**Kick-off: delivery robot that works the lift itself**

A rental firm places robots in hotels and offices for months at a time. Its customers won't let anyone alter their lifts, so it needs an indoor delivery robot with an arm that presses lift buttons. Units are shoved, leaned on and carried between sites in vans. We plan 100 a year.

**Getting about**
- At most 850 mm long, 600 mm wide and 1,200 mm high with the arm stowed.
- Must turn round inside a lift car of 1,100 × 1,400 mm.
- At most 80 kg empty.
- 1 m/s on the level; ramps of 1 in 20 with full cargo; lift sills with a 10 mm step and a 35 mm gap.
- 9 hours between charges.

**Cargo**
- 30 kg in at least 40 litres, locked, loaded by hand.

**Buttons**
- Centres 900 to 1,200 mm over the floor, including those on the side wall of that car while the robot stands in its middle.
- 10 N of push. The tip also carries an access tag, 0.1 kg at most.

**People and hard use**
- Guests use a touch screen. It and the top must take a 130 N push.
- Stop functions to ISO 13849 PL d. Staff must be able to push a stopped robot aside.
- Dry indoor air, IP20.
- Jolts of 3 g lengthways in a van, empty.
- One fitter changes the battery on site with the robot on its wheels, and can replace a dented panel by itself.

**Money**
- Factory cost under €15,000, and no more than €10,000 for tooling.

Processes and suppliers are open. Bring me a layout, the load cases and an honest list of what still needs testing.

# The design

Places are from the cabinet's upright axis; the front is −x.

**What the brief turns into**

The hard cases are a full drawer pulled open (300 N ahead of the cabinet), one wheel on a sill, and the arm at full stretch. At 100 a year with €10,000 for tools, nearly all pieces must come from flat sheet, plate, bar or powder.

**Staying upright with the drawer out**

1. *A low plinth wider than the cabinet.* The cabinet is an octagon, 500 across flats. The plinth under it is 670 × 520, so the front castors stand at x = −270.

2. *Each drive wheel shares a rocker with a front castor.* With wheels and castors all fixed to the frame, a castor on a 10 mm sill would lift a drive wheel. The rocker's pivot is 105 from the castor's stem and 70 from the wheel. The castor trails by 36, so the wheel takes 69/139 = 50% of the pivot's load going forward and 141/211 = 67% in reverse, and cargo adds grip. A 10 mm step tilts it about 4° of its 7°.

3. *The price is the tipping line.* The body tips about the pivots at x = −165. The open drawer's load sits near x = −312: 300 N × 0.147 m = 44 N m. I estimate that the body's weight holds 86 N m. Castors kept under a 500 mm cabinet would move the pivots back some 112 mm. The load would then take 78 N m and the weight hold about 19. Leaning on the open drawer can still tip the body, so two PA12 feet hang under the plinth's front end, at x = −338 and 18 over the floor. They catch it at about 6°, before the rockers reach their 7°. A 10 mm step leaves them 8, the foot of a 1 in 20 ramp 10.

4. *Drive.* A 1 in 20 ramp with 101 kg and 2% rolling drag needs 69 N × 0.085 m = 5.9 N m. Two 170 mm hub motors give 10 N m rated and 1.16 m/s. Their brakes close without power; a rear button lifts them while held in.

**Cargo below, arm above**

5. *A front drawer.* The bin's floor is 0.130 m² and its back 379 mm high: 49 litres. The 250 mm slides leave its last 100 mm or so under the cabinet when open. Another 100 mm of travel would use up most of the tipping margin.

6. *A folding arm rather than a lifting mast.* A mast for the top buttons would stand tall all day and take room from the drawer. The arm folds into a trough 25 deep in the deck. Its swing axis is at the rear, x = 159, and the screen is at the front.

7. *Links of 340 mm.* From the middle of the car the side wall is 550 away. The head takes 102, so the wrist must reach 448 out and 300 up: 539 mm. Two 250 mm links reach only 500. The folded upper arm ends at x = −209.5, inside a trough that ends at −214.

**Torque, joint by joint**

The upper arm is estimated at 0.81 kg, the forearm at 0.30 and the wrist with head at 0.28.

8. *Shoulder.* Level and stretched, the arm weighs in at about 5.1 N m, and the tag adds 0.8. One servo is rated at 3.5 N m, so there are two, giving 7 rated and 21 peak. A 30 × 37 × 4 bearing on each side takes the arm's loads.

9. *Elbow.* Pressing at 900 mm with the wall 400 from the swing axis, the elbow is 0.31 m above the tip: 10 N × 0.31 m, plus 1.0 N m for weight and tag, makes 4.1 N m. That is over the 3.5 rated but far under the 10.6 peak, and a press is short.

10. *Wrist and head turn.* The press pin's line crosses both axes, so the push loads neither. Head and tag need about 0.25 N m of 0.6.

11. *Swing.* A sideways press at full stretch acts in line with the head's turning axis, 0.70 m out: 10 × 0.70 = 7.0 N m, against 6.8 rated and 20 peak. A 2:1 pair of steel gears sets the servo aside and leaves a 16 mm bore for cables. The servo's encoder then reads alike at two arm positions, so a sensor and a steel vane tell them apart. Pins stop the arm at ±138°, which protects the leads. A crossed roller bearing, 20 × 70 × 12, carries the turntable.

**Structure and skin**

12. *Steel low, aluminium high.* Pan, chassis plate and castor beam are S235, where weight helps. Skins, drawer faces and decks are 2 mm 5052, about 7 kg. Steel of that gauge would add some 13 kg and take the robot close to its limit or past it.

13. *Panels that come off one at a time.* Apron and rear panel stand on tongues in the chassis plate; the skins' feet are screwed to cleats welded on it. M3 screws in 4 mm holes allow 0.5 mm of setting each way. If the skins stood on tongues too and carried the deck, it would have to be unscrewed and raised about 7 mm before they lift out. So posts on the shelf carry the deck out to its edge, and each skin slides out sideways under it, with a gap of 0.5 mm. The rear panel only has to tip 2 mm outward at its top, 0.2° over its 681 mm, to lift out past the deck.

14. *Screen.* 130 N at the webcam's height is 159 mm over the deck: 20.7 N m. The 4 mm stand sees about 140 MPa across its row of screws; 5052-H32 yields near 193. A brace below the deck leads the push to the shelf.

**Power, stopping and cables**

15. 25.9 V × 30 Ah = 777 Wh, which at a mean 80 W lasts 9.7 h.

16. A bought safety controller takes the stop button, scanner, safety edges and wheel encoders, and cuts wheels and arm by relays. Arm brakes would add weight and cost at every joint, so there are none: on a stop the servo supply is shorted and the arm sinks onto pads or into its bed.

17. The leads of elbow, wrist and head camera rise through the turntable's bore, cross the shoulder axis and run under the covers. Slack in the forearm feeds elbow and wrist. Each servo has its own fused lead.

**Making**

- Panels, brackets and chassis: laser and press brake, inside radius equal to thickness. No tools.
- Arm plate, shoulder bracket, pedestals, elbow mount and rockers: 6061, milled. Left and right rockers are the same part. The upper arm's spine is 6063 square tube, the forearm's is bent sheet.
- Swing gears: C45, hobbed.
- Arm covers, pockets, screen housing, front feet: PA12 sintered from powder, then painted. Injection moulds would break the tooling budget.
- Press tip: silicone, from a small mould.
- Bought: servos (four of one type), hub motors, castors, slides, bearings, battery, converters, wheel driver, safety controller, scanner, cameras, computer, display.

**Assembly**

1. Base pan, front feet, pillars, battery strap; the axle with rockers, castors and wheels.
2. Chassis plate with posts and rear castor beam.
3. Scanner, drives and power board; cargo floor with cameras and lock.
4. Slides, shelf, computer, control board and swing unit.
5. Skins, apron, rear panel; battery, its stop and the skirts; arm bed and decks.
6. Turntable, shoulder, arm, head; leads before covers.
7. Screen, then drawer. Zero the joints; test stopping.

Service: eight M4 screws free the rear skirt and two M6 the battery stop; with its two leads unplugged, the pack then slides out rearward.

**Check against the brief**

- Length, width, height: met; 770 of 850, 524 of 600 over screw heads, and about 1,060 of 1,200 at the stowed head.
- Turning in the car: met; the farthest corner sweeps 505 from the wheels' midpoint, a 1,010 circle in 1,100.
- Mass: not shown. Estimated at 65 kg, but adding up the pieces gives nearer 71 of the 80 allowed, without cables or the wider stance. To be weighed.
- Speed and ramp: met by calculation (1.16 m/s for 1, 5.9 of 10 N m).
- Sills: to be tested. Crossing the 35 mm gap squarely, a castor sinks only 3 mm; turned along it, its 32 mm wheel could drop in, so the robot mustn't turn there. Whether the tyres grip enough for the 10 mm step is to be worked out; if not, the castors must be larger. In reverse it may stall at 6 mm, so it should turn in the car and leave nose first.
- 9 hours: 9.7 by calculation, with a new pack and an estimated 80 W; to be tested. A pack worn to 80% lasts 7.8, so it must be larger.
- Cargo: met, 30 kg and 49 litres, locked. The tipping margin is just under 2, so leaning on the open drawer eats into it: (86 − 44) / 0.335 = 125 N on its front edge uses it up. The fixed feet under the plinth's front end then catch the body. Tilted 6° onto them, with its 600 N or so taken at 0.45 m up, it holds (600 × 0.28 − 300 × 0.02) / 0.23 = about 700 N on that edge. The feet's clearance is to be tried on sills and ramps.
- Buttons 900 to 1,200, side wall included: met; the wrist needs 539 of the links' 680 mm. The arm swings ±135°, so it can't press straight ahead.
- 10 N and tag: met within peak torque; elbow and sideways swing exceed their ratings briefly, and their heating is to be tested.
- 130 N: the screen stand holds by calculation (146 of 193 MPa, pushed at the top edge); the printed screen housing, the brace and the deck, with its edge between the posts, are to be tested. Missed for the robot's stance: pushed at the deck or at the top of the screen, the robot may start to rock at about that force. Its wheels and castors must stand farther apart, with ballast low down if need be. How far is to be worked out from the weighed robot; there are 76 mm of width, 90 mm of turning circle and under 9 kg to spare.
- PL d: controller and scanner are rated for it; the whole chain is to be validated. On a stop the arm's tip may sink at 0.8 m/s; unless that is shown to hurt nobody, the arm needs brakes.
- Pushing a stopped robot: met, while the release button is held and the pack has charge. With a flat pack the brakes stay shut, so they need a hand release.
- IP20: to be tested; covers overlap but have no seals.
- 3 g in a van: to be tested. The battery stop is sized for it (191 N, 90 of 235 MPa); the arm lies unstrapped in its bed and needs a strap.
- Battery on site: met by layout; to be tried by one fitter.
- A dented panel by itself: met by layout, except for the white deck; to be tried by one fitter. That deck carries the screen and surrounds the arm's turntable, so it must be split to come off alone. The rear panel tips out past the deck, and each skin slides out sideways under it once its own screws are out. The drawer's faces would be lost to this if they were bonded, so M4 screws hold them to the bin, six in the white face and four in the black.
- Cost and tooling: not costed; quotes against both limits are due before release. Sheet work without tools, printed covers, one type for the four large servos and one rocker for both sides serve them.

The model that follows has none of the changes called for above yet. The lack of the wider stance holds up its release, as someone could be hurt without it.

design.py (build123d, millimetres) builds the pieces and their assembly, and ends with product, the parts list, where each made piece names the folder of its shop programs. Its other words: bodies: what moves as one, the first standing still; joins: how the copies of a body hold; joints: a tree, each at 0 in the pose drawn; stops: copies that meet at the end of a range; couples: gears, screws, belts and cables; rolls: how it runs on the floor; springs: their two ends; cables: drawn only; order: each copy with the way it comes from, and how far; show: about six seconds of the product at work; along: threaded on before the wire is fixed; carries: the load of its use; yearly: how many are made in a year; spec: the ratings, loads, sizes and flows of such a product; drives: what moves each axis; tools: tool points with their payload. Part 1 of 5:

FILE: design.py
"""Indoor delivery robot with a five-axis arm that presses lift buttons. The front is -x."""

import functools
import math

from build123d import *


# Cabinet: a regular octagon; its faces count anticlockwise from the rear
REAR, RIGHT_REAR, RIGHT, RIGHT_FRONT, FRONT, LEFT_FRONT, LEFT, LEFT_REAR = range(0, 360, 45)
HALF = 250  # centre to each face
CORNER = HALF * math.tan(math.radians(22.5))  # half the width of a face
DECK_Z = 880  # top of the deck over the floor
SKIRT_Z = 30  # ground clearance, except under the front feet
SKIN_T = 2
INSIDE = HALF - SKIN_T
SEAM = 0.4  # between two panels
EDGE_BREAK = 0.3  # on the cut edges of the panels that a hand meets
SEAM_Y = 84  # where the white panels meet the black ones
BROW = 100  # height of the skins over the drawer
BAND = 20  # gap under the brow
JAMB = 16  # what the skins keep of the front facets
HATCH_Y = 84  # half the width of the rear panel
GRILLE_D, GRILLE_PITCH, GRILLE_HOLE, GRILLE_Z = 54, 4.5, 2.2, DECK_Z - 48
STAY_Z = DECK_Z - 10  # the screw at the top of each side
CLEAR = {2: 2.2, 2.5: 2.7, 3: 3.4, 4: 4.5, 5: 5.5, 6: 6.6, 8: 9, 12: 13}  # clearance holes
SUNK = {2: 4.48, 2.5: 5.6, 3: 6.72}  # countersinks for ISO 10642 heads
SKIN_HOLE = 4  # for M3: a panel can be set 0.5 each way
TONGUE_W, TONGUE_L, TONGUE_PLAY = 20, 2.5, 0.3  # apron and rear panel stand in slots of the chassis plate
CLEAT_W, CLEAT_LEG, CLEAT_HOLE = 16, 20, 13  # welded to the chassis plate, for the screws in the skins' feet
DECK_GAP = 0.5  # over the skins, so that each slides out under the deck

# Deck
BED_W, BED_DEEP, BED_FRONT, BED_LIP = 78, 25, -214, 19
BED_POSTS = [(x, y) for x in (-72, 65) for y in (-33, 33)]
BED_PAD_X, BED_PAD_D, BED_PAD_T = -150, 20, 6  # rest for the stowed arm
TURN_X, TURN_R, TURN_GAP = 159, 87, 1
POCKET_X, POCKET_Y, POCKET_L, POCKET_W, POCKET_R = 8, 162, 100, 86, 12
POCKET_WALL, POCKET_BEVEL, POCKET_FLOOR = 4.5, 3, 3
POCKET_STUDS = (100, 90)
KEY_DEEP, STOP_DEEP = 14, 36
KEY_AT = (-13, -10)  # from the middle of its pocket
PANEL_HOLE, PANEL_KEYWAY = 22.3, (3.2, 24.1)  # IEC 60947-5-1, 22 mm, with its keyway
ANTENNA_X, ANTENNA_Y, ANTENNA_H, ANTENNA_HOLE = -198, 74, 160, 6.5  # SMA bulkhead
WHITE_POSTS = [(214, -77), (237, -77), (102, 77), (214, 77), (237, 77)]
BLACK_POSTS = [(222, 112), (-30, 98), (90, 104)]
WHITE_EDGE = [(FRONT, -74), (LEFT_FRONT, -84), (LEFT, -81), (LEFT, 81)]  # posts at the deck's edge: face, and place along it
BLACK_EDGE = [(RIGHT_FRONT, 84), (RIGHT, -81), (RIGHT, 81)]
EDGE_POST = 11  # from their middle to the skin

# Screen
SCREEN_X, SCREEN_Z, SCREEN_LEAN, SCREEN_T = -245, DECK_Z + 89, 14, 19
BEZEL = [(90, -85), (108, -74), (108, -31), (115, -18), (115, 28), (108, 42), (108, 70), (85, 81)]  # half its outline
BEZEL_FACE, BEZEL_WALL = 2, 2.5
WINDOW_W, WINDOW_H = 194, 121
WEBCAM_Y, MIC_PITCH = 72.5, 28
DISPLAY_W, DISPLAY_H, DISPLAY_T = 206, 134, 6
BEZEL_SCREWS = [(x, y) for x in (-70, 70) for y in (-76, 73)]
BACK_T, VESA, VESA_PAD = 3, 75, 5  # VESA 75
STAND_T, STAND_W, STAND_REAR, STAND_SCREW_X = 4, 94, -216, -224
STAND_SCREWS = [(STAND_SCREW_X, y) for y in (-38, -18, 18, 38)]
BRACE_X, BRACE_W, BRACE_PITCH = -244, 128, 110  # under the deck
SCREEN_LEAD, SCREEN_LEAD_HOLE = (-223, 0), (10, 16)  # passes a USB-C plug's body, 6.5 x 12.35, and takes a split grommet

# Plinth: a low box round the running gear, so that the castors stand far apart
PLINTH_X, PLINTH_L, PLINTH_W, PLINTH_CLIP, SKIRT_T, SKIRT_SEAM = -30, 670, 520, 52, 3, 100
SKIRT_GAP = 2  # between the two skirts, so that each seats on its tabs
PAN_T = 4
PAN_TOP = SKIRT_Z + PAN_T
FRONT_FEET, FRONT_FOOT = [(-338, -70), (-338, 70)], (24, 12, 4)  # places; diameter, height, and what the screw's head clamps
PILLAR_D, PILLAR_L, PILLAR_THREAD = 16, 160, 15
PLATE_T = 3
CHASSIS_Z = PAN_TOP + PILLAR_L
CHASSIS_TOP = CHASSIS_Z + PLATE_T
FLOOR_Z = CHASSIS_TOP + PILLAR_L
FLOOR_TOP = FLOOR_Z + PLATE_T
LOW_PILLARS, HIGH_PILLARS = [(-325, -45), (-325, 45), (70, -120), (70, 120)], (260, 340)  # places; pitches in x and y
TAB_H, TAB_W, TAB_PITCH = 30, 120, 90  # tabs that carry the skins
END_TAB, SIDE_TAB = (82, 125), (50, 150)  # the pan's, from and to
LOW_SCREW_Z, HIGH_SCREW_Z, MID_SCREW_Z = SKIRT_Z + 22, CHASSIS_TOP - 21, FLOOR_TOP - 21
BUMPER_Z, BUMPER_H, BUMPER_T, BOOT_D, BOOT_L = 66, 25, 50, 10, 8  # safety edges with 30 of stroke; the front one leads the screen by 150

# Running gear: each side's drive wheel and front castor share a rocker, so that cargo adds to the grip
WHEEL_X, WHEEL_D, WHEEL_W, TRACK, AXLE_D, AXLE_FLAT, SET_PITCH = -95, 170, 46, 454, 16, 7, 16
FRONT_CASTOR_X, REAR_CASTOR_X, CASTOR_Y, CASTOR_ROOM = -270, 210, 168, 92
PIVOT_X, PIVOT_Z, ROCKER_SWING = -165, 80, 7  # degrees each way; the body's weight about this line holds about twice the open drawer's load
ROCKER_W, ROCKER_NOSE, ROCKER_KNEE, ROCKER_HEEL, ROCKER_TAIL = 40, -130, -55, -12, 95  # along x from the pivot
ROCKER_LOW, ROCKER_TOP, ROCKER_R, ROCKER_WINDOW = -21, 84, (6, 12, 20), ((22, 46), (88, 40))  # the window's middle and size
BUFFER_X, BUFFER_D, BUFFER_H, BUFFER_STUD, BUFFER_THREAD = 80, (25, 21), 20, 18, (20, 23)
BUSH_BORE, BUSH_D, BUSH_L, BUSH_FLANGE, BUSH_T, END_PLAY = 20, 26, 15, 32, 3, 0.2
SHAFT_D, JOURNAL_D, SHAFT_THREAD, WASHER_D, WASHER_T = 22, 19.97, (22, 26), 30, 1.5  # journals 20 f7
PIVOT_POST, PIVOT_POST_X, PIVOT_POST_SCREWS = (40, 20), PIVOT_X + 4, 24
PIVOT_POST_Y = CASTOR_Y - ROCKER_W / 2 - BUSH_T - END_PLAY - PIVOT_POST[1] / 2
SHAFT_SHOULDER, SHAFT_END = PIVOT_POST_Y - PIVOT_POST[1] / 2, CASTOR_Y + ROCKER_W / 2 + BUSH_T + END_PLAY
PAN_WAIST, PAN_HIP = 150, 36  # the pan is open beside this y, ahead of this x
BEAM_W, BEAM_L, BEAM_LIP, BEAM_SCREWS = 70, 396, 24, [(96, 120), (96, 340)]
REAR_LEAD_Y, REAR_LEAD_Z, MOTOR_LEAD_Y = 52, 160, 118
BATTERY, BATTERY_PAD, PAD_ROOM, BATTERY_SOCKET_Z = (300, 150, 90), (50, 36, 5), 3.5, 96
BATTERY_X = REAR_CASTOR_X + BEAM_W / 2 - PAD_ROOM - BATTERY[0] / 2
STRAP_T, STRAP_X, STRAP_L, STRAP_FOOT, STRAP_PLAY, STRAP_WING, STRAP_SCREWS = 1.5, 40, 160, 22, 0.5, 80, (130, 176)
BATTERY_STOP_W, BATTERY_STOP_Z, BATTERY_STOP_SCREWS = 60, (62, 184), [(-18, 145), (18, 145)]

# Frame and bays
PROFILE, PROFILE_SLOT, PROFILE_LIP, PROFILE_DEEP, PROFILE_CORE = 20, 5, 1.8, 6.3, 4.2  # 20 x 20, slot 5
BIN_Y, BIN_T, BIN_REAR = 200, 1, 105
SLIDE_T, SLIDE_THREAD = 12.7, (8, 10.5)
POST_Y = BIN_Y + SLIDE_T + PROFILE / 2
SIDE_POSTS = [(x, y) for y in (-POST_Y, POST_Y) for x in (-96, 96)]
REAR_POSTS = [(188, -92), (188, 92)]
POSTS = SIDE_POSTS + REAR_POSTS
SHELF_TOP = DECK_Z - 112
SHELF_Z = SHELF_TOP - PLATE_T
POST_L, POST_THREAD, POST_ROOM = SHELF_Z - CHASSIS_TOP, 15, 1.5  # room: all round each post, in the cargo floor
DECK_POST_L, BED_POST_L = DECK_Z - SKIN_T - SHELF_TOP, DECK_Z - BED_DEEP - SKIN_T - SHELF_TOP
BAND_TOP = DECK_Z - BROW + 8
TOP_SCREW_Z = SHELF_TOP + 16
TRUNK_AT, TRUNK_HOLE, LEAD_HOLE = (159, 38), 40, 20
LIGHT_X, LIGHT_LEAD = -236, (-196, -40)
SCANNER_AT, SCANNER, SCANNER_SCREWS, SCANNER_BASE = (-200, 0), (80, 80, 86), (60, 92), 44
SCAN_Z, SCAN_SLOT, SCAN_SHIFT = CHASSIS_TOP + 62, 22, 26  # the side slots are shifted forward, to end within the hood
HOOD_X, HOOD_H, HOOD_PLAY, HOOD_LEAD = -140, 91, 0.5, (-158, 0)  # its back, height, gap to the apron, and grommet
HOOD_FOOT, HOOD_FOOT_W, HOOD_FOOT_Y, HOOD_RELIEF = 20, 40, 100, 1.5
HOOD_SCREWS = [(HOOD_X + 12, side * HOOD_FOOT_Y) for side in (-1, 1)]
DRIVER_AT, DRIVER, DRIVER_SCREWS = (-85, 0), (96, 134, 31), (70, 143)
CONVERTER_AT, CONVERTER, CONVERTER_SCREWS = [(8, -66), (8, 66)], (74, 58, 32), (56, 68)
POWER_AT, POWER_BOARD, POWER_SCREWS = (124, 0), (96, 200), [(x, y) for x in (-38, 38) for y in (-95, 0, 95)]
SAFETY_AT, SAFETY, SAFETY_SCREWS = (40, -172), (96, 64, 40), (70, 73)
COMPUTER_AT, COMPUTER, COMPUTER_SCREWS = (-108, 116), (100, 92, 48), (80, 102)
ROUTER_AT, ROUTER, ROUTER_SCREWS = (-112, -104), (83, 66, 25), (60, 76)
CONTROL_AT, CONTROL_BOARD, CONTROL_SCREWS = (32, -112), (120, 110), [(x, y) for x in (-55, 55) for y in (-50, 50)]
POWER_PLUGS = {"battery": (-30, 84), "dock": (40, 80), "socket": (40, 58), "release": (41, 40), "key": (41, 30), "rocker": (41, 20), "brakes": (-40, 42),
               "logic": (17, 16), "arm": (22, -42), "wheels": (-24, -76), "safety": (10, -93)}
FUSE_AT, FUSE_PEG = (-9.5, 84), (-9.5, 82.8)
CONTROL_PLUGS = {"logic": (34, 46), "computer": (20, 46), "router": (8, 46), "data": (-4, 46), "light": (-17, 46), "vane": (-29, 46), "can": (-31, -6), "lock": (-16, -6),
                 "left shoulder": (2, -6), "right shoulder": (21, -6), "elbow": (40, -6), "wrist": (54, 36), "swing": (-36, -47), "arm": (52, -36), "stop": (4, -48)}
BOARD_T, BOARD_LIFT, EAR_T = 1.6, 10, 2  # ears: the mounting flanges of bought units
SPEAKER_W, SPEAKER_T, SPEAKER_PITCH, SPEAKER_CUT, SPEAKER_DEEP = 52, 2.5, 42, 46, 32
CAMERA, CAMERA_PITCH, CAMERA_Z = (25, 90, 25), 45, 305
CAMERA_BACK = INSIDE - 0.5 - CAMERA[0]
CAMERA_FOOT = (CAMERA_BACK - 16, 40)  # the bracket's screws: from the centre, apart
FAN_S, FAN_T, FAN_PITCH, FAN_BORE, FAN_Z = 60, 15, 50, 57, 250  # it draws its air round the cargo floor's edge
SOCKET_AT, SOCKET_HOLE, ROCKER_AT, ROCKER_HOLE = (-56, FAN_Z), 16.2, (56, FAN_Z), 20
BUTTON_TRAVEL, BUTTONS = 2.5, {"Reset": (-66, CAMERA_Z), "Release": (0, DECK_Z - 150)}  # reset after a stop; the brakes lift only while the release is held in
DOCK_Z, DOCK, DOCK_SCREWS, COLLAR_L = 135, (120, 56, 7), 100, 4
CONTACT, CONTACT_PITCH, CONTACT_SCREWS, CONTACT_SINK, COLLAR_D = (100, 12, 12), 26, 70, 2, 10
CONTACT_THREAD, SLEEVE_D, SLEEVE_L = (8.2, 9.4), 6, 9

# Drawer
FASCIA_Y, FASCIA_END = 220, -108
FACE_HOLE = 5  # for M4: a face can be set 0.5 each way
WHITE_FACE_SCREWS = [(face, along, z) for face, along in ((FRONT, -75), (FRONT, 75), (LEFT_FRONT, 15)) for z in (50, 340)]  # z from the drawer's lower edge
BLACK_FACE_SCREWS = [(RIGHT_FRONT, along, z) for along in (80, -15) for z in (50, 340)]
DRAWER_Z, DRAWER_TOP = FLOOR_TOP + 4, DECK_Z - BROW - BAND
BIN_FLOOR_Z, BIN_BACK_TOP, BIN_LAP = DRAWER_Z + 4, DRAWER_TOP - 12, 16
PULL_W, PULL_H, PULL_DEEP, PULL_RIM = 106, 31, 24, 4
SLIDE_X, SLIDE_Z, DRAWER_TRAVEL = -133, 480, 250
LOCK_AT, LOCK, LOCK_SCREWS, BOLT, BOLT_Z, BOLT_STROKE = (126, -35), (28, 54, 28), (38, 40), 10, 18, 10

# Modular servos: the output turns about y, the case runs to -x
SERVO_NOSE, SERVO_TAIL, SERVO_W, SERVO_T = 13.75, 44.75, 33.5, 44
HORN_D, HORN_Y, HORN_PCD, HORN_PILOT, HORN_PILOT_L = 26, 24, 22, 8, 1.5
SERVO_SIDE = [(x, y) for x in (-4, -22) for y in (-12, 12)]
SERVO_END, SERVO_SOCKET_X, SERVO_SOCKET, BUS_PLUG_L = (20, 37), -33, (4, 12.5, 5), 9
WRIST_NOSE, WRIST_W, WRIST_AXES = 11.25, 36, 24
SMALL_HORN_D, SMALL_HORN_Y, SMALL_PCD = 20.5, 20, 16

# Swing axis
RING_BORE, RING_D, RING_B, RING_INNER_PCD, RING_OUTER_PCD, RING_SINK = 20, 70, 12, 28, 57, 3.3  # crossed roller bearing
TABLE_TOP, TABLE_T = DECK_Z - BED_DEEP, 5
HUB_D, HUB_T, PILOT_D, PILOT_L, CABLE_BORE = 35, 2, 19.96, 3, 16
RING_Z = TABLE_TOP - TABLE_T - HUB_T - RING_B
ARM_POST_L, ARM_POSTS = 60, (74, 120)
ARM_PLATE_Z, ARM_PLATE_T, ARM_PLATE = SHELF_TOP + ARM_POST_L, 10, (94, -110, 72)  # its width, and its ends in y
HUB_HOLE = 46
MODULE, GEAR_TEETH, PINION_TEETH, GEAR_W, BACKLASH = 1, 64, 32, 8, 0.1
PINION_BEARING, PINION_SEAT, PINION_RELIEF = (8, 16, 5), 2, (13, 0.5)  # a 688 in the pinion, on a pin of the arm plate, takes the tooth force
PINION_SHANK, PINION_JOURNAL, PINION_COLLAR = 8.03, 7.98, 10  # the pin: s7 in the plate, and f7, a slip fit, in the bearing
PINION_GRIP, SEAT_GRIP = 0.01, 0.015  # a ball bearing's seat is so much under its outer ring: M7 in steel, N7 in aluminium
GEAR_Z = ARM_PLATE_Z - 2 - GEAR_W
GEAR_CENTRES = MODULE * (GEAR_TEETH + PINION_TEETH) / 2
MOUNT_W, MOUNT_T, MOUNT_H, MOUNT_PITCH, MOUNT_THREAD = 50, 12, 58, 38, (11.5, 14)
SWING_SERVO_Z = GEAR_Z - HORN_Y
SWING, SWING_STOP = 135, 138  # degrees each way: the controller's range, and where the pins meet
VANE_R, VANE_ARC, VANE_T = (38, 78), 116, 5  # a steel sector under the front of the turntable
VANE_SCREWS = [(x, y) for x in (-65, -41) for y in (-32.5, 32.5)]  # their heads show at the foot of the slot's walls
STOP_PIN_R, STOP_PIN_D, VANE_PIN_L, PLATE_PIN_L = 44, 6, 10, 16
SENSOR_AT, SENSOR_D, SENSOR_HOLE, SENSOR_L, SENSOR_GAP, SENSOR_NUT = (0, 58), 8, 8.5, 40, 1, (13, 4)  # it sees the vane from -32 degrees to the stop

# Shoulder
SLOT_W, SLOT_REAR, COVER_WALL = 72, 37, 2
CHEEK_L, CHEEK_H, CHEEK_BEVEL = 50, 45, 12
COVER_SCREWS = (84, 88)
COVER_SEAT = 4  # under their heads, so that the front pair ends short of the vane
SHOULDER_Z = TABLE_TOP + SERVO_TAIL
SHOULDER_Y = 55  # middle of each servo
UPRIGHT_T, UPRIGHT_W, UPRIGHT_H, UPRIGHT_FOOT, UPRIGHT_SCREWS = 2, 32, 46, 34, (28, 20)
UPRIGHT_SLOT, SERVO_WINDOW = 3.5, (32, 46)  # each servo hangs in slots, over a window in the turntable, at the height that its bearing gives it
SHOULDER_EAR_T, SHOULDER_EAR_END = 3, 46
EAR_SCREWS, EAR_THREAD = [(24, 24), (33, 24), (33, 9)], 8
EAR_DOWELS, DOWEL, EAR_PILOT, EAR_PILOT_L = [(42, 26), (22, 10)], (3, 30), 9, 2.5
SHOULDER_BEARING, BEARING_Y, SPACER_D = (30, 37, 4), 24.5, 32  # a 6706 each side, from this y outward
PEDESTAL_Y, PEDESTAL_T, PEDESTAL_R, PEDESTAL_LIP = 22, 8, 22, 35
PEDESTAL_STEM, PEDESTAL_FOOT, PEDESTAL_FOOT_H, PEDESTAL_SCREWS = 38, 62, 6, 53  # the front screws end short of the vane
LOWEST_RISE, REST_X, REST_Y = 10, 50, 11  # the arm's lowest angle, where two pads catch it at this length

# Upper arm: x along it from the shoulder axis, z toward its back
UPPER_L, UPPER_MID, UPPER_W, UPPER_H, UPPER_BEVEL = 340, 15.5, 64, 57, 4
UPPER_START, UPPER_SEAM, UPPER_TOP_END, BELLY_END = 33, 115, 328, 240
UPPER_SCREWS, WELL_FLOOR = (40, 120), 2.5
UPPER_RIBS = (85, 140, 228)
RIB_SCREW_Y = 21.5
SPINE, SPINE_WALL, SPINE_START = 30, 2.5, 48
SPIGOT, SPIGOT_L, SPIGOT_SCREWS, SPIGOT_THREAD = SPINE - 2 * SPINE_WALL - 0.4, 24, (7, 17), (8, 11)  # bonded and screwed
FLANGE_T, MOUNT_BORE = 4, (14, -3)
SPINE_END = UPPER_L - SERVO_TAIL - FLANGE_T
BRACKET_NOSE, BRACKET_CLEAR, BRACKET_POCKET, POCKET_START = -4, 16, (19, 13, 7), 4
SPACER_L = SHOULDER_Y - HORN_Y - SPIGOT / 2 - SHOULDER_EAR_T

# Forearm: x along it from the elbow axis
FORE_L, FORE_MID, FORE_W, FORE_H, FORE_WALL, FORE_BEVEL = 340, 29, 55, 32, 1.7, 2.5
FORE_START, FORE_TOP_END, FORE_TIP_R, UNDERSIDE_START = 10, 310, 14, 44
ELBOW_SCREW, FORE_SCREW, WRIST_SCREWS = (17, 32), (140, 19), [(279, 19.5), (294, 19.5)]
TIP_SEAM_R, TIP_HOLE_X = 9.5, 11.5  # on the cheeks, from the wrist axis
ELBOW_HOOD_R, ELBOW_HOOD_W, ELBOW_HOOD_T, ELBOW_HOOD_END = 25, 46, 1.5, 65  # it ends so many degrees from the upper arm's line
ELBOW_HOOD_SCREWS, ELBOW_HOOD_SEAT = [(-22, -12), (-22, 12)], 2  # in the servo's side
FORK_T, FORK_R, FORK_PLAY, CAP_SCREW, CAP_TAIL = 1.5, 15, 0.1, (2, 31), (-10, 27)
CABLE_POST_D, CABLE_POST_L = 8, 24  # on the underside's screw; the leads' slack winds round it
FORE_LOW, FORE_HIGH = FORE_MID - FORE_H / 2, FORE_MID + FORE_H / 2
FORK_TOP = FORE_HIGH - FORE_WALL - 0.2
WRIST_EAR_R, WRIST_EAR_SCREWS = 11.5, [(279, 32), (302, 32)]

# Head: x forward from its turning axis
HEAD = [(50, -41), (80, -15), (80, 15), (50, 41)]  # half its outline, seen from behind
HEAD_BACK, HEAD_END, HEAD_WALL, HEAD_BLEND = 26, 48, 2, 6
HEAD_FRONT = 59
GROOVE_DEEP, GROOVE_FLOOR, GROOVE_MOUTH = 5, 18, 42
HEAD_SCREWS = (114, 50)
YOKE_T, YOKE_W, YOKE_PITCH, YOKE_PLAY = 2, 19, 18, 0.15
YOKE_OUT = SMALL_HORN_Y + YOKE_PLAY + YOKE_T
YOKE_CAP_W, YOKE_CAP_TOP, YOKE_CAP_EDGE, YOKE_CAP_ROOT = 23, 26.5, 1.5, HEAD_BACK - SEAM / 2
YOKE_CAP_RIM = 1  # each flare ends in a land, as a feather edge doesn't sinter
YOKE_CAP_SCREWS = [(0, -6.5), (0, 6.5)]  # flush and painted
YOKE_CAP_FLARE = [(12, YOKE_CAP_W, YOKE_CAP_TOP, YOKE_CAP_EDGE), (19, 24.5, 27.5, 2.5), (23.5, 29, 30, 5), (YOKE_CAP_ROOT - YOKE_CAP_RIM, 32, 31.5, 6.5)]  # sections: x, width, height, corner
CAMERA_CAP_FLARE = [(0, YOKE_CAP_W, YOKE_CAP_TOP, YOKE_CAP_EDGE), (9, 25, 31.5, 3), (19, 36, 36, 6), (YOKE_CAP_ROOT - YOKE_CAP_RIM, 52, 38, 9.5)]
HEAD_CAMERA_X, HEAD_CAMERA_Z, HEAD_CAMERA_SEAT, TAG_Z = HEAD_FRONT - HEAD_WALL - CAMERA[0] - 0.5, -26, 3, 24
PIN_D, PIN_COLLAR_D, PIN_COLLAR, PIN_END, PIN_TRAVEL = 8, 13, (48, 51), 75, 5
PIN_SEAT = HEAD_BACK + GROOVE_DEEP + HEAD_WALL
PIN_SPRING_D, PIN_SPRING_WIRE, PIN_SPRING_FREE = 11, 0.8, 20
TIP_D, TIP_L, TIP_END, TIP_STRETCH = 12, 10, 78, 0.4
PIN_GROOVE_D, PIN_GROOVE = 7.2, (70, 72)

# Catalogue sizes of bought parts
PITCH = {2: 0.4, 2.5: 0.45, 3: 0.5, 4: 0.7, 5: 0.8, 6: 1, 8: 1.25, 12: 1.75}
SCREW_HEADS = {("ISO7380", 2.5): (4.7, 1.4), ("ISO7380", 3): (5.7, 1.65), ("ISO7380", 4): (7.6, 2.2), ("ISO7380", 5): (9.5, 2.75), ("ISO7380", 6): (10.5, 3.3), ("ISO7380", 8): (14, 4.4),
               ("ISO4762", 2.5): (4.5, 2.5), ("ISO4762", 3): (5.5, 3), ("ISO4762", 4): (7, 4), ("ISO7045", 2): (4, 1.6), ("TAPPING", 2.2): (4.2, 1.83), ("TAPPING", 2.9): (5.5, 2.4)}
STANDOFFS = {3: (5.5, 6, 6), 6: (10, 12, 12)}  # across flats, stud, depth of thread
CLINCH = {4: (5.4, 7.9, 2), 6: (8.7, 11, 4)}  # shank, body, height
LOCK_NUTS = {4: (7, 3.2, 5), 6: (10, 5.2, 7), 12: (18, 10.8, 14.4)}  # across flats, hexagon, height
RING_PITCH, RING_ROLLER = 41.5, 4.8
CASTOR_D, CASTOR_W, CASTOR_H, CASTOR_TRAIL, CASTOR_HUB, CASTOR_T = 100, 32, 128, 36, 36, 2.5
CASTOR_RACE, CASTOR_RACE_H, CASTOR_STEM, CASTOR_STEM_L = 50, 5, 12, 25
SLIDE_L, SLIDE_CX, SLIDE_DX = 250, (37, 229), (35, 125, 215)
RAIL_H, RAIL_T, RAIL_BALL = (45, 37.4, 29.8), 1.2, 3.5
STOP_D, STOP_RISE, STOP_TRAVEL = 40, 39, 5
KEY_EYE, KEY_RING = 34, 11
USB_SHELL, USB_BODY, USB_RELIEF, USB_SOCKET = (8.25, 2.4, 6.65), (12.35, 6.5, 13), 9, 6.2  # USB-C, with the largest body that the standard allows
USB_REACH = USB_SHELL[2] + USB_BODY[2] + USB_RELIEF - USB_SOCKET  # from a camera's back to the plug's tail
DRIVER_SOCKETS = [(48, -16, 14), (48, 16, 14), (10, -67, 14), (10, 67, 14), (48, 0, 14), (-20, -67, 14), (-34, -67, 14)]
SAFETY_SOCKETS = [(x, y, z) for x in (-48, 48) for y in (-20, 22) for z in (12, 28)] + [(-48, 1, 12), (48, 1, 28)]
SCANNER_SOCKETS = [(SCANNER[0] / 2, y, 14) for y in (-8, 8)]
CONVERTER_SOCKETS = [(37, y, 14) for y in (-14, 0, 14)]
COMPUTER_SOCKETS = [(50, y, z) for z in (12, 28) for y in (-33, -6, 10, 33)] + [(-50, y, 12) for y in (-30, -14)]
ROUTER_SOCKETS = [(x, y, 12) for x in (-41.5, 41.5) for y in (-12, 12)]

SHOULDER_RISE, ELBOW_BEND, WRIST_BEND = 45, 84, 37
KEY_TURN, RING_HANG, SPARE_HANG, TAG_HANG = 5, (-165, 50), (50, -140, 5, -25), (90, -30, 0, 0)  # on the ring: where, swing, dip, roll

LOW = (Align.CENTER, Align.CENTER, Align.MIN)
HIGH = (Align.CENTER, Align.CENTER, Align.MAX)


# ---- Features that many pieces share


def face_plane(face, reach=HALF, z=0):
    """On one of the cabinet's faces: x runs along it, y up, z outward."""
    c, s = math.cos(math.radians(face)), math.sin(math.radians(face))
    return Plane((reach * c, reach * s, z), (-s, c, 0), (c, s, 0))


def corner(face, reach=HALF):
    """The corner at the anticlockwise end of a face."""
    at = face_plane(face, reach).from_local_coords((CORNER * reach / HALF, 0, 0))
    return at.X, at.Y


def on_face(face, along, reach=HALF):
    at = face_plane(face, reach).from_local_coords((along, 0, 0))
    return at.X, at.Y


def octagon(reach):
    return Face(Wire.make_polygon([corner(face, reach) for face in range(0, 360, 45)]))


def plinth_reach(face, inset=0):
    """From the upright axis to one of the plinth's faces."""
    c, s = math.cos(math.radians(face)), math.sin(math.radians(face))
    return (PLINTH_L * abs(c) + PLINTH_W * abs(s)) / 2 - PLINTH_CLIP * min(abs(c), abs(s)) + PLINTH_X * c - inset


def plinth_ends(face, inset=0):
    """Where along it a face of the plinth starts and ends."""
    return [way * (math.sqrt(2) * plinth_reach(face + 45 * way, inset) - plinth_reach(face, inset)) for way in (-1, 1)]


def plinth_corner(face, inset=0):
    return on_face(face, plinth_ends(face, inset)[1], plinth_reach(face, inset))


def plinth(inset):
    return Face(Wire.make_polygon([plinth_corner(face, inset) for face in range(0, 360, 45)]))


def grid(pitches, at=(0, 0)):
    """Four points on a rectangle."""
    return [(at[0] + i * pitches[0] / 2, at[1] + j * pitches[1] / 2) for i in (-1, 1) for j in (-1, 1)]


def circle(diameter, count, start=0):
    return [(diameter / 2 * math.cos(a), diameter / 2 * math.sin(a)) for k in range(count) for a in [math.radians(start + 360 * k / count)]]


def both_sides(half):
    """A closed outline from its right half."""
    return half + [(-x, y) for x, y in reversed(half)]


def tangent(point, centre, radius, side):
    """Where a line from a point touches a circle."""
    way = Vector(point) - Vector(centre)
    a = math.atan2(way.Y, way.X) + side * math.acos(radius / way.length)
    return centre[0] + radius * math.cos(a), centre[1] + radius * math.sin(a)


def round_ended(points, centre, radius):
    """An anticlockwise outline through the points, closed round a circle."""
    a, b = tangent(points[-1], centre, radius, 1), tangent(points[0], centre, radius, -1)
    out = (Vector(b) - Vector(a)).rotate(Axis.Z, -90).normalized()
    return Face(Wire([*Wire.make_polygon([b, *points, a], close=False).edges(), Edge.make_three_point_arc(a, Vector(centre) + out * radius, b)]))


def bent(points, t):
    """Section of a bent sheet. One face runs through the points, the metal lies to their left, inside radius t."""
    p = [Vector(q) for q in points]
    ways = [(b - a).normalized() for a, b in zip(p, p[1:])]
    lefts = [Vector(-w.Y, w.X) for w in ways]
    edges = [Edge.make_line(p[0], p[0] + lefts[0] * t), Edge.make_line(p[-1], p[-1] + lefts[-1] * t)]
    for depth in (0, t):
        at = p[0] + lefts[0] * depth
        for k in range(1, len(p) - 1):
            turn = math.atan2(ways[k - 1].cross(ways[k]).Z, ways[k - 1].dot(ways[k]))
            radius = 2 * t if turn > 0 else -t
            centre = p[k] - ways[k - 1] * radius * math.tan(turn / 2) + lefts[k - 1] * radius
            a, b, c = (centre - n.normalized() * (radius - depth) for n in (lefts[k - 1], lefts[k - 1] + lefts[k], lefts[k]))
            edges += [Edge.make_line(at, a), Edge.make_three_point_arc(a, b, c)]
            at = c
        edges.append(Edge.make_line(at, p[-1] + lefts[-1] * depth))
    return Face(Wire.combine(edges)[0])


def flange(face, reach, start, end, t, height):
    """A flange on a plate that lies on z = 0 and ends 2 t short of reach; a negative height turns it down."""
    wall = face_plane(face, 0)
    section = [(reach - 3 * t, 0), (reach, 0), (reach, height)] if height > 0 else [(reach, t + height), (reach, t), (reach - 3 * t, t)]
    return Solid.extrude(Plane(wall.x_dir * start, wall.z_dir, -wall.x_dir) * bent(section, t), wall.x_dir * (end - start))


def deburred(sheet, t, size):
    """Breaks the outline and the windows of a sheet, on both its faces; size 0 leaves it as cut."""
    if not size:
        return sheet
    normals = {}
    for face in sheet.faces():
        for edge in face.edges():
            if not edge.is_closed and abs(edge.length - t) > 0.01:
                normals.setdefault(edge, []).append(face.normal_at(edge @ 0.5))
    with BuildPart() as part:
        add(sheet.chamfer(size, None, [edge for edge, pair in normals.items() if abs(pair[0].dot(pair[-1])) < 0.1]))
    return part.part


def turned(*outline):
    """A solid of revolution about z from its (radius, z) outline."""
    return Solid.revolve(Plane.XZ * Face(Wire.make_polygon(outline)), 360, Axis.Z)


def countersink(d):
    """A clearance hole under z = 0 that takes an ISO 10642 head flush, in a wall of up to 4."""
    r, head = CLEAR[d] / 2, SUNK[d] / 2
    return turned((0, 0), (0, -4), (r, -4), (r, r - head), (head, 0))


def gear_outline(teeth):
    """Involute teeth, 20 degrees, 2.25 modules deep; one stands on +x."""
    pitch, pressure = MODULE * teeth / 2, math.radians(20)
    base, root, tip = pitch * math.cos(pressure), pitch - 1.25 * MODULE, pitch + MODULE
    involute = lambda a: math.tan(a) - a
    half = lambda r: (math.pi * MODULE / 2 - BACKLASH) / 2 / pitch + involute(pressure) - involute(math.acos(min(1, base / r)))
    at = lambda r, a: (r * math.cos(a), r * math.sin(a))
    step, edges = 2 * math.pi / teeth, []
    for k in range(teeth):
        rise, fall = ([at(r, k * step + side * half(r)) for r in (root, pitch, tip)] for side in (-1, 1))
        edges += [Edge.make_three_point_arc(*rise), Edge.make_three_point_arc(rise[2], at(tip, k * step), fall[2]), Edge.make_three_point_arc(*fall[::-1]),
                  Edge.make_three_point_arc(fall[0], at(root, (k + 0.5) * step), at(root, (k + 1) * step - half(root)))]
    return Face(Wire(edges))


# ---- Cabinet: skins stand on z = 0 at the chassis plate, plates lie on z = 0, all about the robot's upright axis

SKIN_H = DECK_Z - SKIN_T - DECK_GAP - CHASSIS_TOP
PAIR = (-TAB_PITCH / 2, TAB_PITCH / 2)


def skin_screws(side, rear_facet):
    """Face, place along it and height of a skin's screws"""
    return [(side, x, MID_SCREW_Z) for x in PAIR] + [(rear_facet, x, z) for x in PAIR for z in (CHASSIS_TOP + CLEAT_HOLE, MID_SCREW_Z, TOP_SCREW_Z)]


WHITE_BROW, BLACK_BROW = [(FRONT, -74, STAY_Z), (LEFT_FRONT, -84, STAY_Z)], [(RIGHT_FRONT, 84, STAY_Z)]
WHITE_SCREWS, BLACK_SCREWS = skin_screws(LEFT, LEFT_REAR) + WHITE_BROW, skin_screws(RIGHT, RIGHT_REAR) + BLACK_BROW
WHITE_STAY, BLACK_STAY = (LEFT, 0, STAY_Z), (RIGHT, 0, STAY_Z)
FACETS = {RIGHT_FRONT: -1, LEFT_FRONT: 1}  # the way along each front facet that leads rearward
APRON_SCREWS = [(face, x, MID_SCREW_Z) for face in (RIGHT_FRONT, FRONT, LEFT_FRONT) for x in PAIR]
HATCH_SCREWS = [(REAR, x, z) for x in PAIR for z in (MID_SCREW_Z, TOP_SCREW_Z)]
PANEL_SCREWS = WHITE_SCREWS + BLACK_SCREWS + APRON_SCREWS + HATCH_SCREWS + [WHITE_STAY, BLACK_STAY]
FRONT_SKIRT_SCREWS, REAR_SKIRT_SCREWS = ([(face, along, z) for face, along in ((end, -sum(END_TAB) / 2), (end, sum(END_TAB) / 2), (LEFT, x), (RIGHT, -x)) for z in (LOW_SCREW_Z, HIGH_SCREW_Z)]
                                         for end, x in ((FRONT, SKIRT_SEAM - 20), (REAR, SKIRT_SEAM + 20)))
FRONT_SKIRT_SCREWS += [(LEFT, FRONT_CASTOR_X, HIGH_SCREW_Z), (RIGHT, -FRONT_CASTOR_X, HIGH_SCREW_Z)]
SKIRT_SCREWS = FRONT_SKIRT_SCREWS + REAR_SKIRT_SCREWS


def screw_place(face, along, z, reach=HALF):
    return face_plane(face, reach, z).location * Pos(along, 0)


def tongues(*faces):
    """Places on the underside of a panel's edge; x runs along it."""
    return [Rot(0, 0, face + 90) * Pos(x, SKIN_T / 2 - HALF) for face in faces for x in PAIR]


def cleat_place(face, along, z=0):
    return Rot(0, 0, face) * Pos(INSIDE, along, z)


WHITE_DECK_SCREWS, BLACK_DECK_SCREWS = (posts + [on_face(*spot, INSIDE - EDGE_POST) for spot in rim] for posts, rim in ((WHITE_POSTS, WHITE_EDGE), (BLACK_POSTS, BLACK_EDGE)))


def make_foot_cleat():
    """x = 0 lies on the skin, z = 0 on the chassis plate."""
    with BuildPart() as part:
        with BuildSketch(Plane.XZ):
            add(bent([(-CLEAT_LEG, 0), (0, 0), (0, CLEAT_LEG)], PLATE_T))
        extrude(amount=CLEAT_W / 2, both=True)
        with BuildSketch(Plane.YZ):
            with Locations((0, CLEAT_HOLE)):
                Circle(3 / 2)
        extrude(amount=-PLATE_T, mode=Mode.SUBTRACT)
    return part.part


def skin(outline, front_facet, screws, stay):
    """One side of the cabinet, with its share of the brow."""
    with BuildPart() as part:
        with BuildSketch():
            add(bent(outline, SKIN_T))
        extrude(amount=SKIN_H)
        with BuildSketch(face_plane(front_facet)):  # opening for apron and drawer
            with Locations((FACETS[front_facet] * (CORNER - JAMB - HALF), 0)):
                Rectangle(2 * HALF, 2 * (DECK_Z - BROW - CHASSIS_TOP))
        extrude(amount=0.8 * HALF, both=True, mode=Mode.SUBTRACT)
        with Locations(*[Pos(0, 0, -CHASSIS_TOP) * screw_place(*screw) for screw in screws]):
            Hole(SKIN_HOLE / 2, 2 * SKIN_T)
        with Locations(Pos(0, 0, -CHASSIS_TOP) * screw_place(*stay)):
            add(countersink(3), mode=Mode.SUBTRACT)
    return part.part


def make_white_skin(edge=EDGE_BREAK):
    outline = [(-HALF, SEAM_Y - SEAM / 2), *map(corner, (FRONT, LEFT_FRONT, LEFT, LEFT_REAR)), (HALF, -HATCH_Y)]
    steps, r = [(k + 0.5) * GRILLE_PITCH for k in range(-6, 6)], GRILLE_HOLE / 2
    with BuildPart() as part:
        add(deburred(skin(outline, LEFT_FRONT, WHITE_SCREWS, WHITE_STAY), SKIN_T, edge))
        with Locations(face_plane(LEFT_FRONT, z=GRILLE_Z - CHASSIS_TOP)):  # speaker grille
            with Locations(*[(x, y) for x in steps for y in steps if math.hypot(x, y) < GRILLE_D / 2 + 0.5]):
                add(turned((0, 0), (0, -SKIN_T), (r, -SKIN_T), *([(r, -edge)] if edge else []), (r + edge, 0)), mode=Mode.SUBTRACT)
    return part.part


def make_black_skin(edge=EDGE_BREAK):
    outline = [(HALF, HATCH_Y), *map(corner, (REAR, RIGHT_REAR, RIGHT, RIGHT_FRONT)), (-HALF, SEAM_Y + SEAM / 2)]
    return deburred(skin(outline, RIGHT_FRONT, BLACK_SCREWS, BLACK_STAY), SKIN_T, edge)


def make_apron(edge=EDGE_BREAK):
    end = CORNER - JAMB - SEAM
    with BuildPart() as part:
        with BuildSketch():
            add(bent([on_face(RIGHT_FRONT, -end), corner(RIGHT_FRONT), corner(FRONT), on_face(LEFT_FRONT, end)], SKIN_T))
        extrude(amount=FLOOR_TOP - CHASSIS_TOP)
        with Locations(*tongues(RIGHT_FRONT, FRONT, LEFT_FRONT)):
            Box(TONGUE_W, SKIN_T, TONGUE_L, align=HIGH)
        for face, shift in ((RIGHT_FRONT, SCAN_SHIFT), (FRONT, 0), (LEFT_FRONT, -SCAN_SHIFT)):  # the scanner's slots
            with BuildSketch(face_plane(face, z=SCAN_Z - CHASSIS_TOP)):
                with Locations((shift, 0)):
                    SlotOverall(2 * (CORNER - 10 - abs(shift)), SCAN_SLOT)
            extrude(amount=-SKIN_T, mode=Mode.SUBTRACT)
        with BuildSketch(face_plane(FRONT, z=CAMERA_Z - CHASSIS_TOP)):
            SlotOverall(CAMERA[1] - 4, CAMERA[2] - 4)
        extrude(amount=-SKIN_T, mode=Mode.SUBTRACT)
        with Locations(*[screw_place(face, along, z - CHASSIS_TOP) for face, along, z in APRON_SCREWS]):
            Hole(SKIN_HOLE / 2, 2 * SKIN_T)
    return deburred(part.part, SKIN_T, edge)


def make_rear_panel(edge=EDGE_BREAK):  # lies flat, y is the height over the floor
    with BuildPart() as part:
        with BuildSketch():
            with Locations((0, CHASSIS_TOP + SKIN_H / 2)):
                RectangleRounded(2 * (HATCH_Y - SEAM), SKIN_H, 1)
            with Locations(*[(x, CHASSIS_TOP) for x in PAIR]):
                Rectangle(TONGUE_W, 2 * TONGUE_L)
            with Locations(*[(along, z) for _, along, z in HATCH_SCREWS]):
                Circle(SKIN_HOLE / 2, mode=Mode.SUBTRACT)
            with Locations((0, CAMERA_Z)):
                SlotOverall(CAMERA[1] - 4, CAMERA[2] - 4, mode=Mode.SUBTRACT)
            for y in range(-24, 25, 8):  # the fan's outlet
                with Locations((0, FAN_Z + y)):
                    SlotOverall(round(2 * math.sqrt((FAN_BORE / 2) ** 2 - y ** 2)), 5, mode=Mode.SUBTRACT)
            with Locations((0, DECK_Z - 56)):  # vents of the top bay
                with GridLocations(66, 9, 2, 6):
                    SlotOverall(56, 4, mode=Mode.SUBTRACT)
            with Locations(*grid((FAN_PITCH, FAN_PITCH), (0, FAN_Z))):
                Circle(CLEAR[4] / 2, mode=Mode.SUBTRACT)
            with Locations(SOCKET_AT, *BUTTONS.values()):
                Circle(SOCKET_HOLE / 2, mode=Mode.SUBTRACT)
            with Locations(ROCKER_AT):
                Circle(ROCKER_HOLE / 2, mode=Mode.SUBTRACT)
        extrude(amount=SKIN_T)
    return deburred(part.part, SKIN_T, edge)


def skirt(end, screws):
    """One end of the plinth's wall; z is the height over the floor."""
    way = 1 if end == REAR else -1
    seam = SKIRT_SEAM + way * SKIRT_GAP / 2
    with BuildPart() as part:
        with BuildSketch(Plane.XY.offset(SKIRT_Z)):
            add(bent([(seam, -way * PLINTH_W / 2), *[plinth_corner(end + turn) for turn in (-90, -45, 0, 45)], (seam, way * PLINTH_W / 2)], SKIRT_T))
        extrude(amount=CHASSIS_TOP - SKIRT_Z)
        with Locations(*[screw_place(*screw, plinth_reach(screw[0])) for screw in screws]):
            Hole(CLEAR[5] / 2, 2 * SKIRT_T)
        with Locations(screw_place(end, 0, BUMPER_Z + BUMPER_H / 2, plinth_reach(end))):  # for the boot of the safety edge's lead
            Hole(BOOT_D / 2, 2 * SKIRT_T)
    return part.part


def make_front_skirt(edge=EDGE_BREAK):
    return deburred(skirt(FRONT, FRONT_SKIRT_SCREWS), SKIRT_T, edge)


DOCK_TERMINALS, DOCK_INSERTS = grid((CONTACT_SCREWS, CONTACT_PITCH), (0, DOCK_Z)), [(-DOCK_SCREWS / 2, DOCK_Z), (DOCK_SCREWS / 2, DOCK_Z)]


def make_rear_skirt(edge=EDGE_BREAK):  # carries the dock's contacts, and is the battery's hatch
    with BuildPart() as part:
        add(skirt(REAR, REAR_SKIRT_SCREWS))
        with BuildSketch(face_plane(REAR, plinth_reach(REAR))):
            with Locations(*DOCK_TERMINALS):
                Circle(COLLAR_D / 2 + 0.5)
            with Locations(*DOCK_INSERTS):
                Circle(CLEAR[3] / 2)
        extrude(amount=-SKIRT_T, mode=Mode.SUBTRACT)
    return deburred(part.part, SKIRT_T, edge)


def deck(side):
    """The deck on one side of the seam; its pocket lies on that side."""
    with BuildSketch() as outline:
        add(octagon(HALF))
        fillet(outline.vertices(), 2 * SKIN_T)
        with Locations((0, SEAM_Y + side * (SEAM / 2 - HALF))):
            Rectangle(3 * HALF, 2 * HALF, mode=Mode.SUBTRACT)
        with Locations((TURN_X, 0)):
            Circle(TURN_R + TURN_GAP, mode=Mode.SUBTRACT)
        with Locations((POCKET_X, side * POCKET_Y)):
            RectangleRounded(POCKET_L, POCKET_W, POCKET_R, mode=Mode.SUBTRACT)
        with Locations(*grid(POCKET_STUDS, (POCKET_X, side * POCKET_Y))):  # flush clinch studs
            Circle(1.5, mode=Mode.SUBTRACT)
    return outline.sketch


def make_white_deck(edge=EDGE_BREAK):
    with BuildPart() as part:
        with BuildSketch():
            add(deck(-1))
            with Locations(((BED_FRONT + TURN_X) / 2, 0)):
                RectangleRounded(TURN_X - BED_FRONT, BED_W, 2, mode=Mode.SUBTRACT)
            with Locations((ANTENNA_X, -ANTENNA_Y), (ANTENNA_X, ANTENNA_Y)):
                Circle(ANTENNA_HOLE / 2, mode=Mode.SUBTRACT)
            with Locations(SCREEN_LEAD):
                SlotOverall(*SCREEN_LEAD_HOLE[::-1], rotation=90, mode=Mode.SUBTRACT)
            with Locations(*STAND_SCREWS):
                Circle(CLEAR[4] / 2, mode=Mode.SUBTRACT)
        extrude(amount=SKIN_T)
        with Locations(*[(x, y, SKIN_T) for x, y in WHITE_DECK_SCREWS]):
            add(countersink(3), mode=Mode.SUBTRACT)
    return deburred(part.part, SKIN_T, edge)


def make_black_deck(edge=EDGE_BREAK):
    with BuildPart() as part:
        extrude(deck(1), amount=SKIN_T)
        with Locations(*[(x, y, SKIN_T) for x, y in BLACK_DECK_SCREWS]):
            add(countersink(3), mode=Mode.SUBTRACT)
    return deburred(part.part, SKIN_T, edge)


def make_arm_bed():
    """The trough that the folded arm lies in; its lips carry the deck."""
    wall, lip = BED_W / 2 + SKIN_T, BED_W / 2 + BED_LIP
    start, end = BED_FRONT + SKIN_T, TURN_X - 80
    with BuildPart() as part:
        with BuildSketch(Plane.YZ.offset(start)):
            add(bent([(-lip, BED_DEEP - SKIN_T), (-wall, BED_DEEP - SKIN_T), (-wall, 0), (wall, 0), (wall, BED_DEEP - SKIN_T), (lip, BED_DEEP - SKIN_T)], SKIN_T))
        extrude(amount=end - start)
        add(flange(FRONT, SKIN_T - BED_FRONT, 4 - BED_W / 2, BED_W / 2 - 4, SKIN_T, BED_DEEP - 0.5))
        with Locations((TURN_X, 0)):
            Hole(TURN_R + TURN_GAP)
        with Locations(*[(x, y, SKIN_T) for x, y in BED_POSTS]):
            add(countersink(3), mode=Mode.SUBTRACT)
    return part.part


def pocket(deep, switch):
    """A tray that hangs in the deck; z = 0 is the deck's top."""
    with BuildPart() as part:
        with BuildSketch():
            RectangleRounded(POCKET_L - SEAM, POCKET_W - SEAM, POCKET_R)
        extrude(amount=-deep - POCKET_FLOOR)
        with BuildSketch(Plane.XY.offset(-SKIN_T)):
            RectangleRounded(POCKET_STUDS[0] + 12, POCKET_STUDS[1] + 12, 6)
            with Locations(*grid(POCKET_STUDS)):
                Circle(CLEAR[3] / 2, mode=Mode.SUBTRACT)
        extrude(amount=-POCKET_FLOOR)
        with BuildSketch():
            RectangleRounded(POCKET_L - 2 * POCKET_WALL, POCKET_W - 2 * POCKET_WALL, POCKET_R - POCKET_WALL)
        extrude(amount=-deep, mode=Mode.SUBTRACT)
        chamfer(part.faces().sort_by(Axis.Z)[-1].inner_wires()[0].edges(), POCKET_BEVEL)
        with Locations(switch):
            Hole(PANEL_HOLE / 2)
            Box(PANEL_KEYWAY[0], PANEL_KEYWAY[1] - PANEL_HOLE / 2, 4 * deep, align=(Align.CENTER, Align.MIN, Align.CENTER), mode=Mode.SUBTRACT)
    return part.part


def make_key_pocket():
    return pocket(KEY_DEEP, KEY_AT)


def make_stop_pocket():
    return pocket(STOP_DEEP, (0, 0))


# ---- Screen: z = 0 is the bezel's face, y is up


def bezel_outline(inset=0):
    with BuildSketch() as outline:
        Polygon(*both_sides(BEZEL), align=None)
        if inset:
            offset(amount=-inset, kind=Kind.INTERSECTION)
    return outline.sketch

def make_screen_bezel():
    seat = BACK_T - SCREEN_T
    with BuildPart() as part:
        extrude(bezel_outline(), amount=-SCREEN_T)
        chamfer(part.edges().group_by(Axis.Z)[-1], 1)
        with BuildSketch(Plane.XY.offset(-BEZEL_FACE)):
            add(bezel_outline(BEZEL_WALL))
        extrude(amount=-SCREEN_T, mode=Mode.SUBTRACT)
        with BuildSketch(Plane.XY.offset(-BEZEL_FACE)):  # ribs that locate the display
            with GridLocations(80, DISPLAY_H + 2.4, 2, 2):
                Rectangle(24, 2)
            with GridLocations(DISPLAY_W + 2.4, 1, 2, 1):
                Rectangle(2, 30)
        extrude(amount=-DISPLAY_T)
        with Locations(*[(x, y, seat) for x, y in BEZEL_SCREWS]):
            Cylinder(3.6, -seat - BEZEL_FACE, align=LOW)
            Hole(1.15, 9)
        with BuildSketch():
            Rectangle(WINDOW_W, WINDOW_H)
            with Locations((0, WEBCAM_Y)):
                Circle(3)
                with GridLocations(MIC_PITCH, 1, 2, 1):
                    Circle(1.2)
        extrude(amount=-BEZEL_FACE, mode=Mode.SUBTRACT)
        with BuildSketch(Plane.XY.offset(-SCREEN_T)):  # shallow step in the top edge
            with Locations((0, BEZEL[-1][1])):
                Polygon((-30, -1.4), (30, -1.4), (38, 1), (-38, 1), align=None)
        extrude(amount=SCREEN_T / 2, mode=Mode.SUBTRACT)
    return part.part


def make_screen_back():
    with BuildPart() as part:
        with BuildSketch(Plane.XY.offset(-SCREEN_T)):
            add(bezel_outline(BEZEL_WALL + SEAM))
        extrude(amount=BACK_T)
        with BuildSketch(Plane.XY.offset(-SCREEN_T)):
            RectangleRounded(STAND_W, STAND_W, 8)
            RectangleRounded(VESA - 16, VESA - 16, 6, mode=Mode.SUBTRACT)
        extrude(amount=-VESA_PAD)
        with BuildSketch(Plane.XY.offset(BACK_T - SCREEN_T)):  # ribs that hold the display in the bezel
            with GridLocations(DISPLAY_W - 10, 1, 2, 1):
                Rectangle(2, DISPLAY_H - 20)
            with GridLocations(DISPLAY_W / 2 - 10, DISPLAY_H - 10, 2, 2):
                Rectangle(DISPLAY_W / 2 - 22, 2)
        extrude(amount=SCREEN_T - BACK_T - BEZEL_FACE - DISPLAY_T)
        with Locations(*[(x, y, -SCREEN_T - VESA_PAD) for x, y in grid((VESA, VESA))]):  # heat-set inserts
            Hole(2.5, BACK_T + VESA_PAD + 1)
        with Locations(*BEZEL_SCREWS):
            Hole(1.6)
        Hole(8)
    return part.part


def screen_plane(z=SCREEN_Z):
    lean = math.radians(SCREEN_LEAN)
    return Plane((SCREEN_X, 0, z), (0, -1, 0), (-math.cos(lean), 0, math.sin(lean)))


def grommet_room():
    """A notch round the lead's grommet, open to the rear."""
    long, wide = (size + 6 for size in SCREEN_LEAD_HOLE)
    return Pos(SCREEN_LEAD[0] + long / 2, 0) * RectangleRounded(2 * long, wide, long / 2, mode=Mode.PRIVATE)


def make_screen_stand():  # stands on z = 0
    pad = screen_plane(SCREEN_Z - DECK_Z).offset(-SCREEN_T - VESA_PAD)
    heel, top = (pad.from_local_coords((0, y, 0)) for y in (-pad.origin.Z / pad.y_dir.Z, STAND_W / 2))
    with BuildPart() as part:
        with BuildSketch(Plane.XZ):
            add(bent([(top.X, top.Z), (heel.X, 0), (STAND_REAR, 0)], STAND_T))
        extrude(amount=STAND_W / 2, both=True)
        with BuildSketch():
            with Locations(*STAND_SCREWS):
                Circle(4 / 2)
            add(grommet_room())
        extrude(amount=STAND_T, mode=Mode.SUBTRACT)
        with BuildSketch(pad):
            RectangleRounded(40, VESA - 16, 8)
            with Locations(*grid((VESA, VESA))):
                Circle(CLEAR[4] / 2)
        extrude(amount=-STAND_T, mode=Mode.SUBTRACT)
    return part.part


BRACE_SCREWS = [(STAND_SCREW_X, side * BRACE_PITCH / 2) for side in (-1, 1)]


def make_screen_brace():  # leads a push on the screen down to the shelf, which is z = 0
    with BuildPart() as part:
        with BuildSketch(Plane.XZ):
            add(bent([(STAND_REAR - 1, DECK_POST_L), (BRACE_X, DECK_POST_L), (BRACE_X, 0), (STAND_REAR - 1, 0)], STAND_T))
        extrude(amount=BRACE_W / 2, both=True)
        with BuildSketch(Plane.XY.offset(DECK_POST_L)):
            with Locations(*STAND_SCREWS):
                Circle(CLEAR[4] / 2)
            add(grommet_room())
        extrude(amount=-STAND_T, mode=Mode.SUBTRACT)
        with BuildSketch():
            with Locations(*BRACE_SCREWS):
                Circle(4 / 2)
            with Locations(*[(x + 5, y) for x, y in STAND_SCREWS]):  # notches for the driver
                SlotCenterToCenter(10, 8.5)
        extrude(amount=STAND_T, mode=Mode.SUBTRACT)
    return part.part


# ---- Drawer: z = 0 is its lower edge

DRAWER_H = DRAWER_TOP - DRAWER_Z
FASCIA_KNEE = FASCIA_Y - HALF * math.sqrt(2)
BIN_KNEE = BIN_Y - INSIDE * math.sqrt(2)


def make_white_fascia(edge=EDGE_BREAK):
    with BuildPart() as part:
        with BuildSketch():
            add(bent([(-HALF, SEAM_Y - SEAM / 2), corner(FRONT), (FASCIA_KNEE, -FASCIA_Y), (FASCIA_END, -FASCIA_Y)], SKIN_T))
        extrude(amount=DRAWER_H)
        with Locations(*[screw_place(*screw) for screw in WHITE_FACE_SCREWS]):
            Hole(FACE_HOLE / 2, 2 * SKIN_T)
        with Locations((-HALF, 0, DRAWER_H)):
            Box(10, PULL_W, 2 * PULL_H, mode=Mode.SUBTRACT)
    return deburred(part.part, SKIN_T, edge)


def make_black_fascia(edge=EDGE_BREAK):
    with BuildPart() as part:
        with BuildSketch():
            add(bent([(FASCIA_END, FASCIA_Y), (FASCIA_KNEE, FASCIA_Y), corner(RIGHT_FRONT), (-HALF, SEAM_Y + SEAM / 2)], SKIN_T))
        extrude(amount=DRAWER_H)
        with Locations(*[screw_place(*screw) for screw in BLACK_FACE_SCREWS]):
            Hole(FACE_HOLE / 2, 2 * SKIN_T)
    return deburred(part.part, SKIN_T, edge)


def make_drawer_pull():
    """A translucent cup, lit from above; z = 0 is the fascia's face, y = 0 its top edge."""
    with BuildPart() as part:
        with BuildSketch():
            Rectangle(PULL_W - SEAM, PULL_H - SEAM / 2, align=(Align.CENTER, Align.MAX))
        extrude(amount=-PULL_DEEP)
        with BuildSketch():
            RectangleRounded(PULL_W + 2 * PULL_RIM, PULL_H + PULL_RIM, 2, align=(Align.CENTER, Align.MAX))
        extrude(amount=2)
        with BuildSketch(Plane.XY.offset(2)):
            with Locations((0, -(PULL_H + PULL_RIM) / 2)):
                RectangleRounded(PULL_W - 6, PULL_H - 7, 2)
        extrude(amount=-PULL_DEEP, mode=Mode.SUBTRACT)
        with BuildSketch(Plane.XY.offset(-2)):  # room for the fingertips behind the upper lip
            with Locations((0, -PULL_H / 2)):
                RectangleRounded(PULL_W - 6, PULL_H - 4, 2)
        extrude(amount=4 - PULL_DEEP, mode=Mode.SUBTRACT)
    return part.part


def make_bin_wall():
    right = [(BIN_REAR, BIN_Y - BIN_LAP), (BIN_REAR, BIN_Y), (BIN_KNEE, BIN_Y), corner(RIGHT_FRONT, INSIDE)]
    with BuildPart() as part:
        with BuildSketch():
            add(bent(right + [(x, -y) for x, y in reversed(right)], BIN_T))
        extrude(amount=DRAWER_H)
        with Locations((-INSIDE, 0, DRAWER_H)):
            Box(10, PULL_W, 2 * PULL_H, mode=Mode.SUBTRACT)
        with BuildSketch(Plane.XZ):  # clinch nuts for the slides
            with Locations(*[(SLIDE_X + x, SLIDE_Z - DRAWER_Z) for x in SLIDE_DX]):
                Circle(CLINCH[4][0] / 2)
        extrude(amount=HALF, both=True, mode=Mode.SUBTRACT)
        with Locations(*[screw_place(*screw) for screw in WHITE_FACE_SCREWS + BLACK_FACE_SCREWS]):  # and for the faces
            Hole(CLINCH[4][0] / 2, 2 * SKIN_T)
    return part.part


def make_bin_floor():  # with the back wall; lies on z = 0
    front, side, back = INSIDE - BIN_T, BIN_Y - BIN_T, BIN_REAR - BIN_T
    edge = 2 * BIN_T
    with BuildPart() as part:
        with BuildSketch():
            add(octagon(front - edge))
            with Locations((back - edge, 0)):
                Rectangle(2 * HALF, 2 * (side - edge), align=(Align.MAX, Align.CENTER), mode=Mode.INTERSECT)
        extrude(amount=BIN_T)
        nose = corner(RIGHT_FRONT, front - edge)[1] - 2
        knee = nose + 2 - math.sqrt(2) * (side - edge - nose - 2) + 2
        for face, reach, start, end in ((FRONT, front, -nose, nose), (RIGHT_FRONT, front, knee, nose), (LEFT_FRONT, front, -nose, -knee),
                                        (RIGHT, side, 4 - back, -BIN_KNEE - 6), (LEFT, side, BIN_KNEE + 6, back - 4)):
            add(flange(face, reach, start, end, BIN_T, BIN_LAP))
        add(flange(REAR, back, 4 - side, side - 4, BIN_T, BIN_BACK_TOP - BIN_FLOOR_Z))
    return part.part
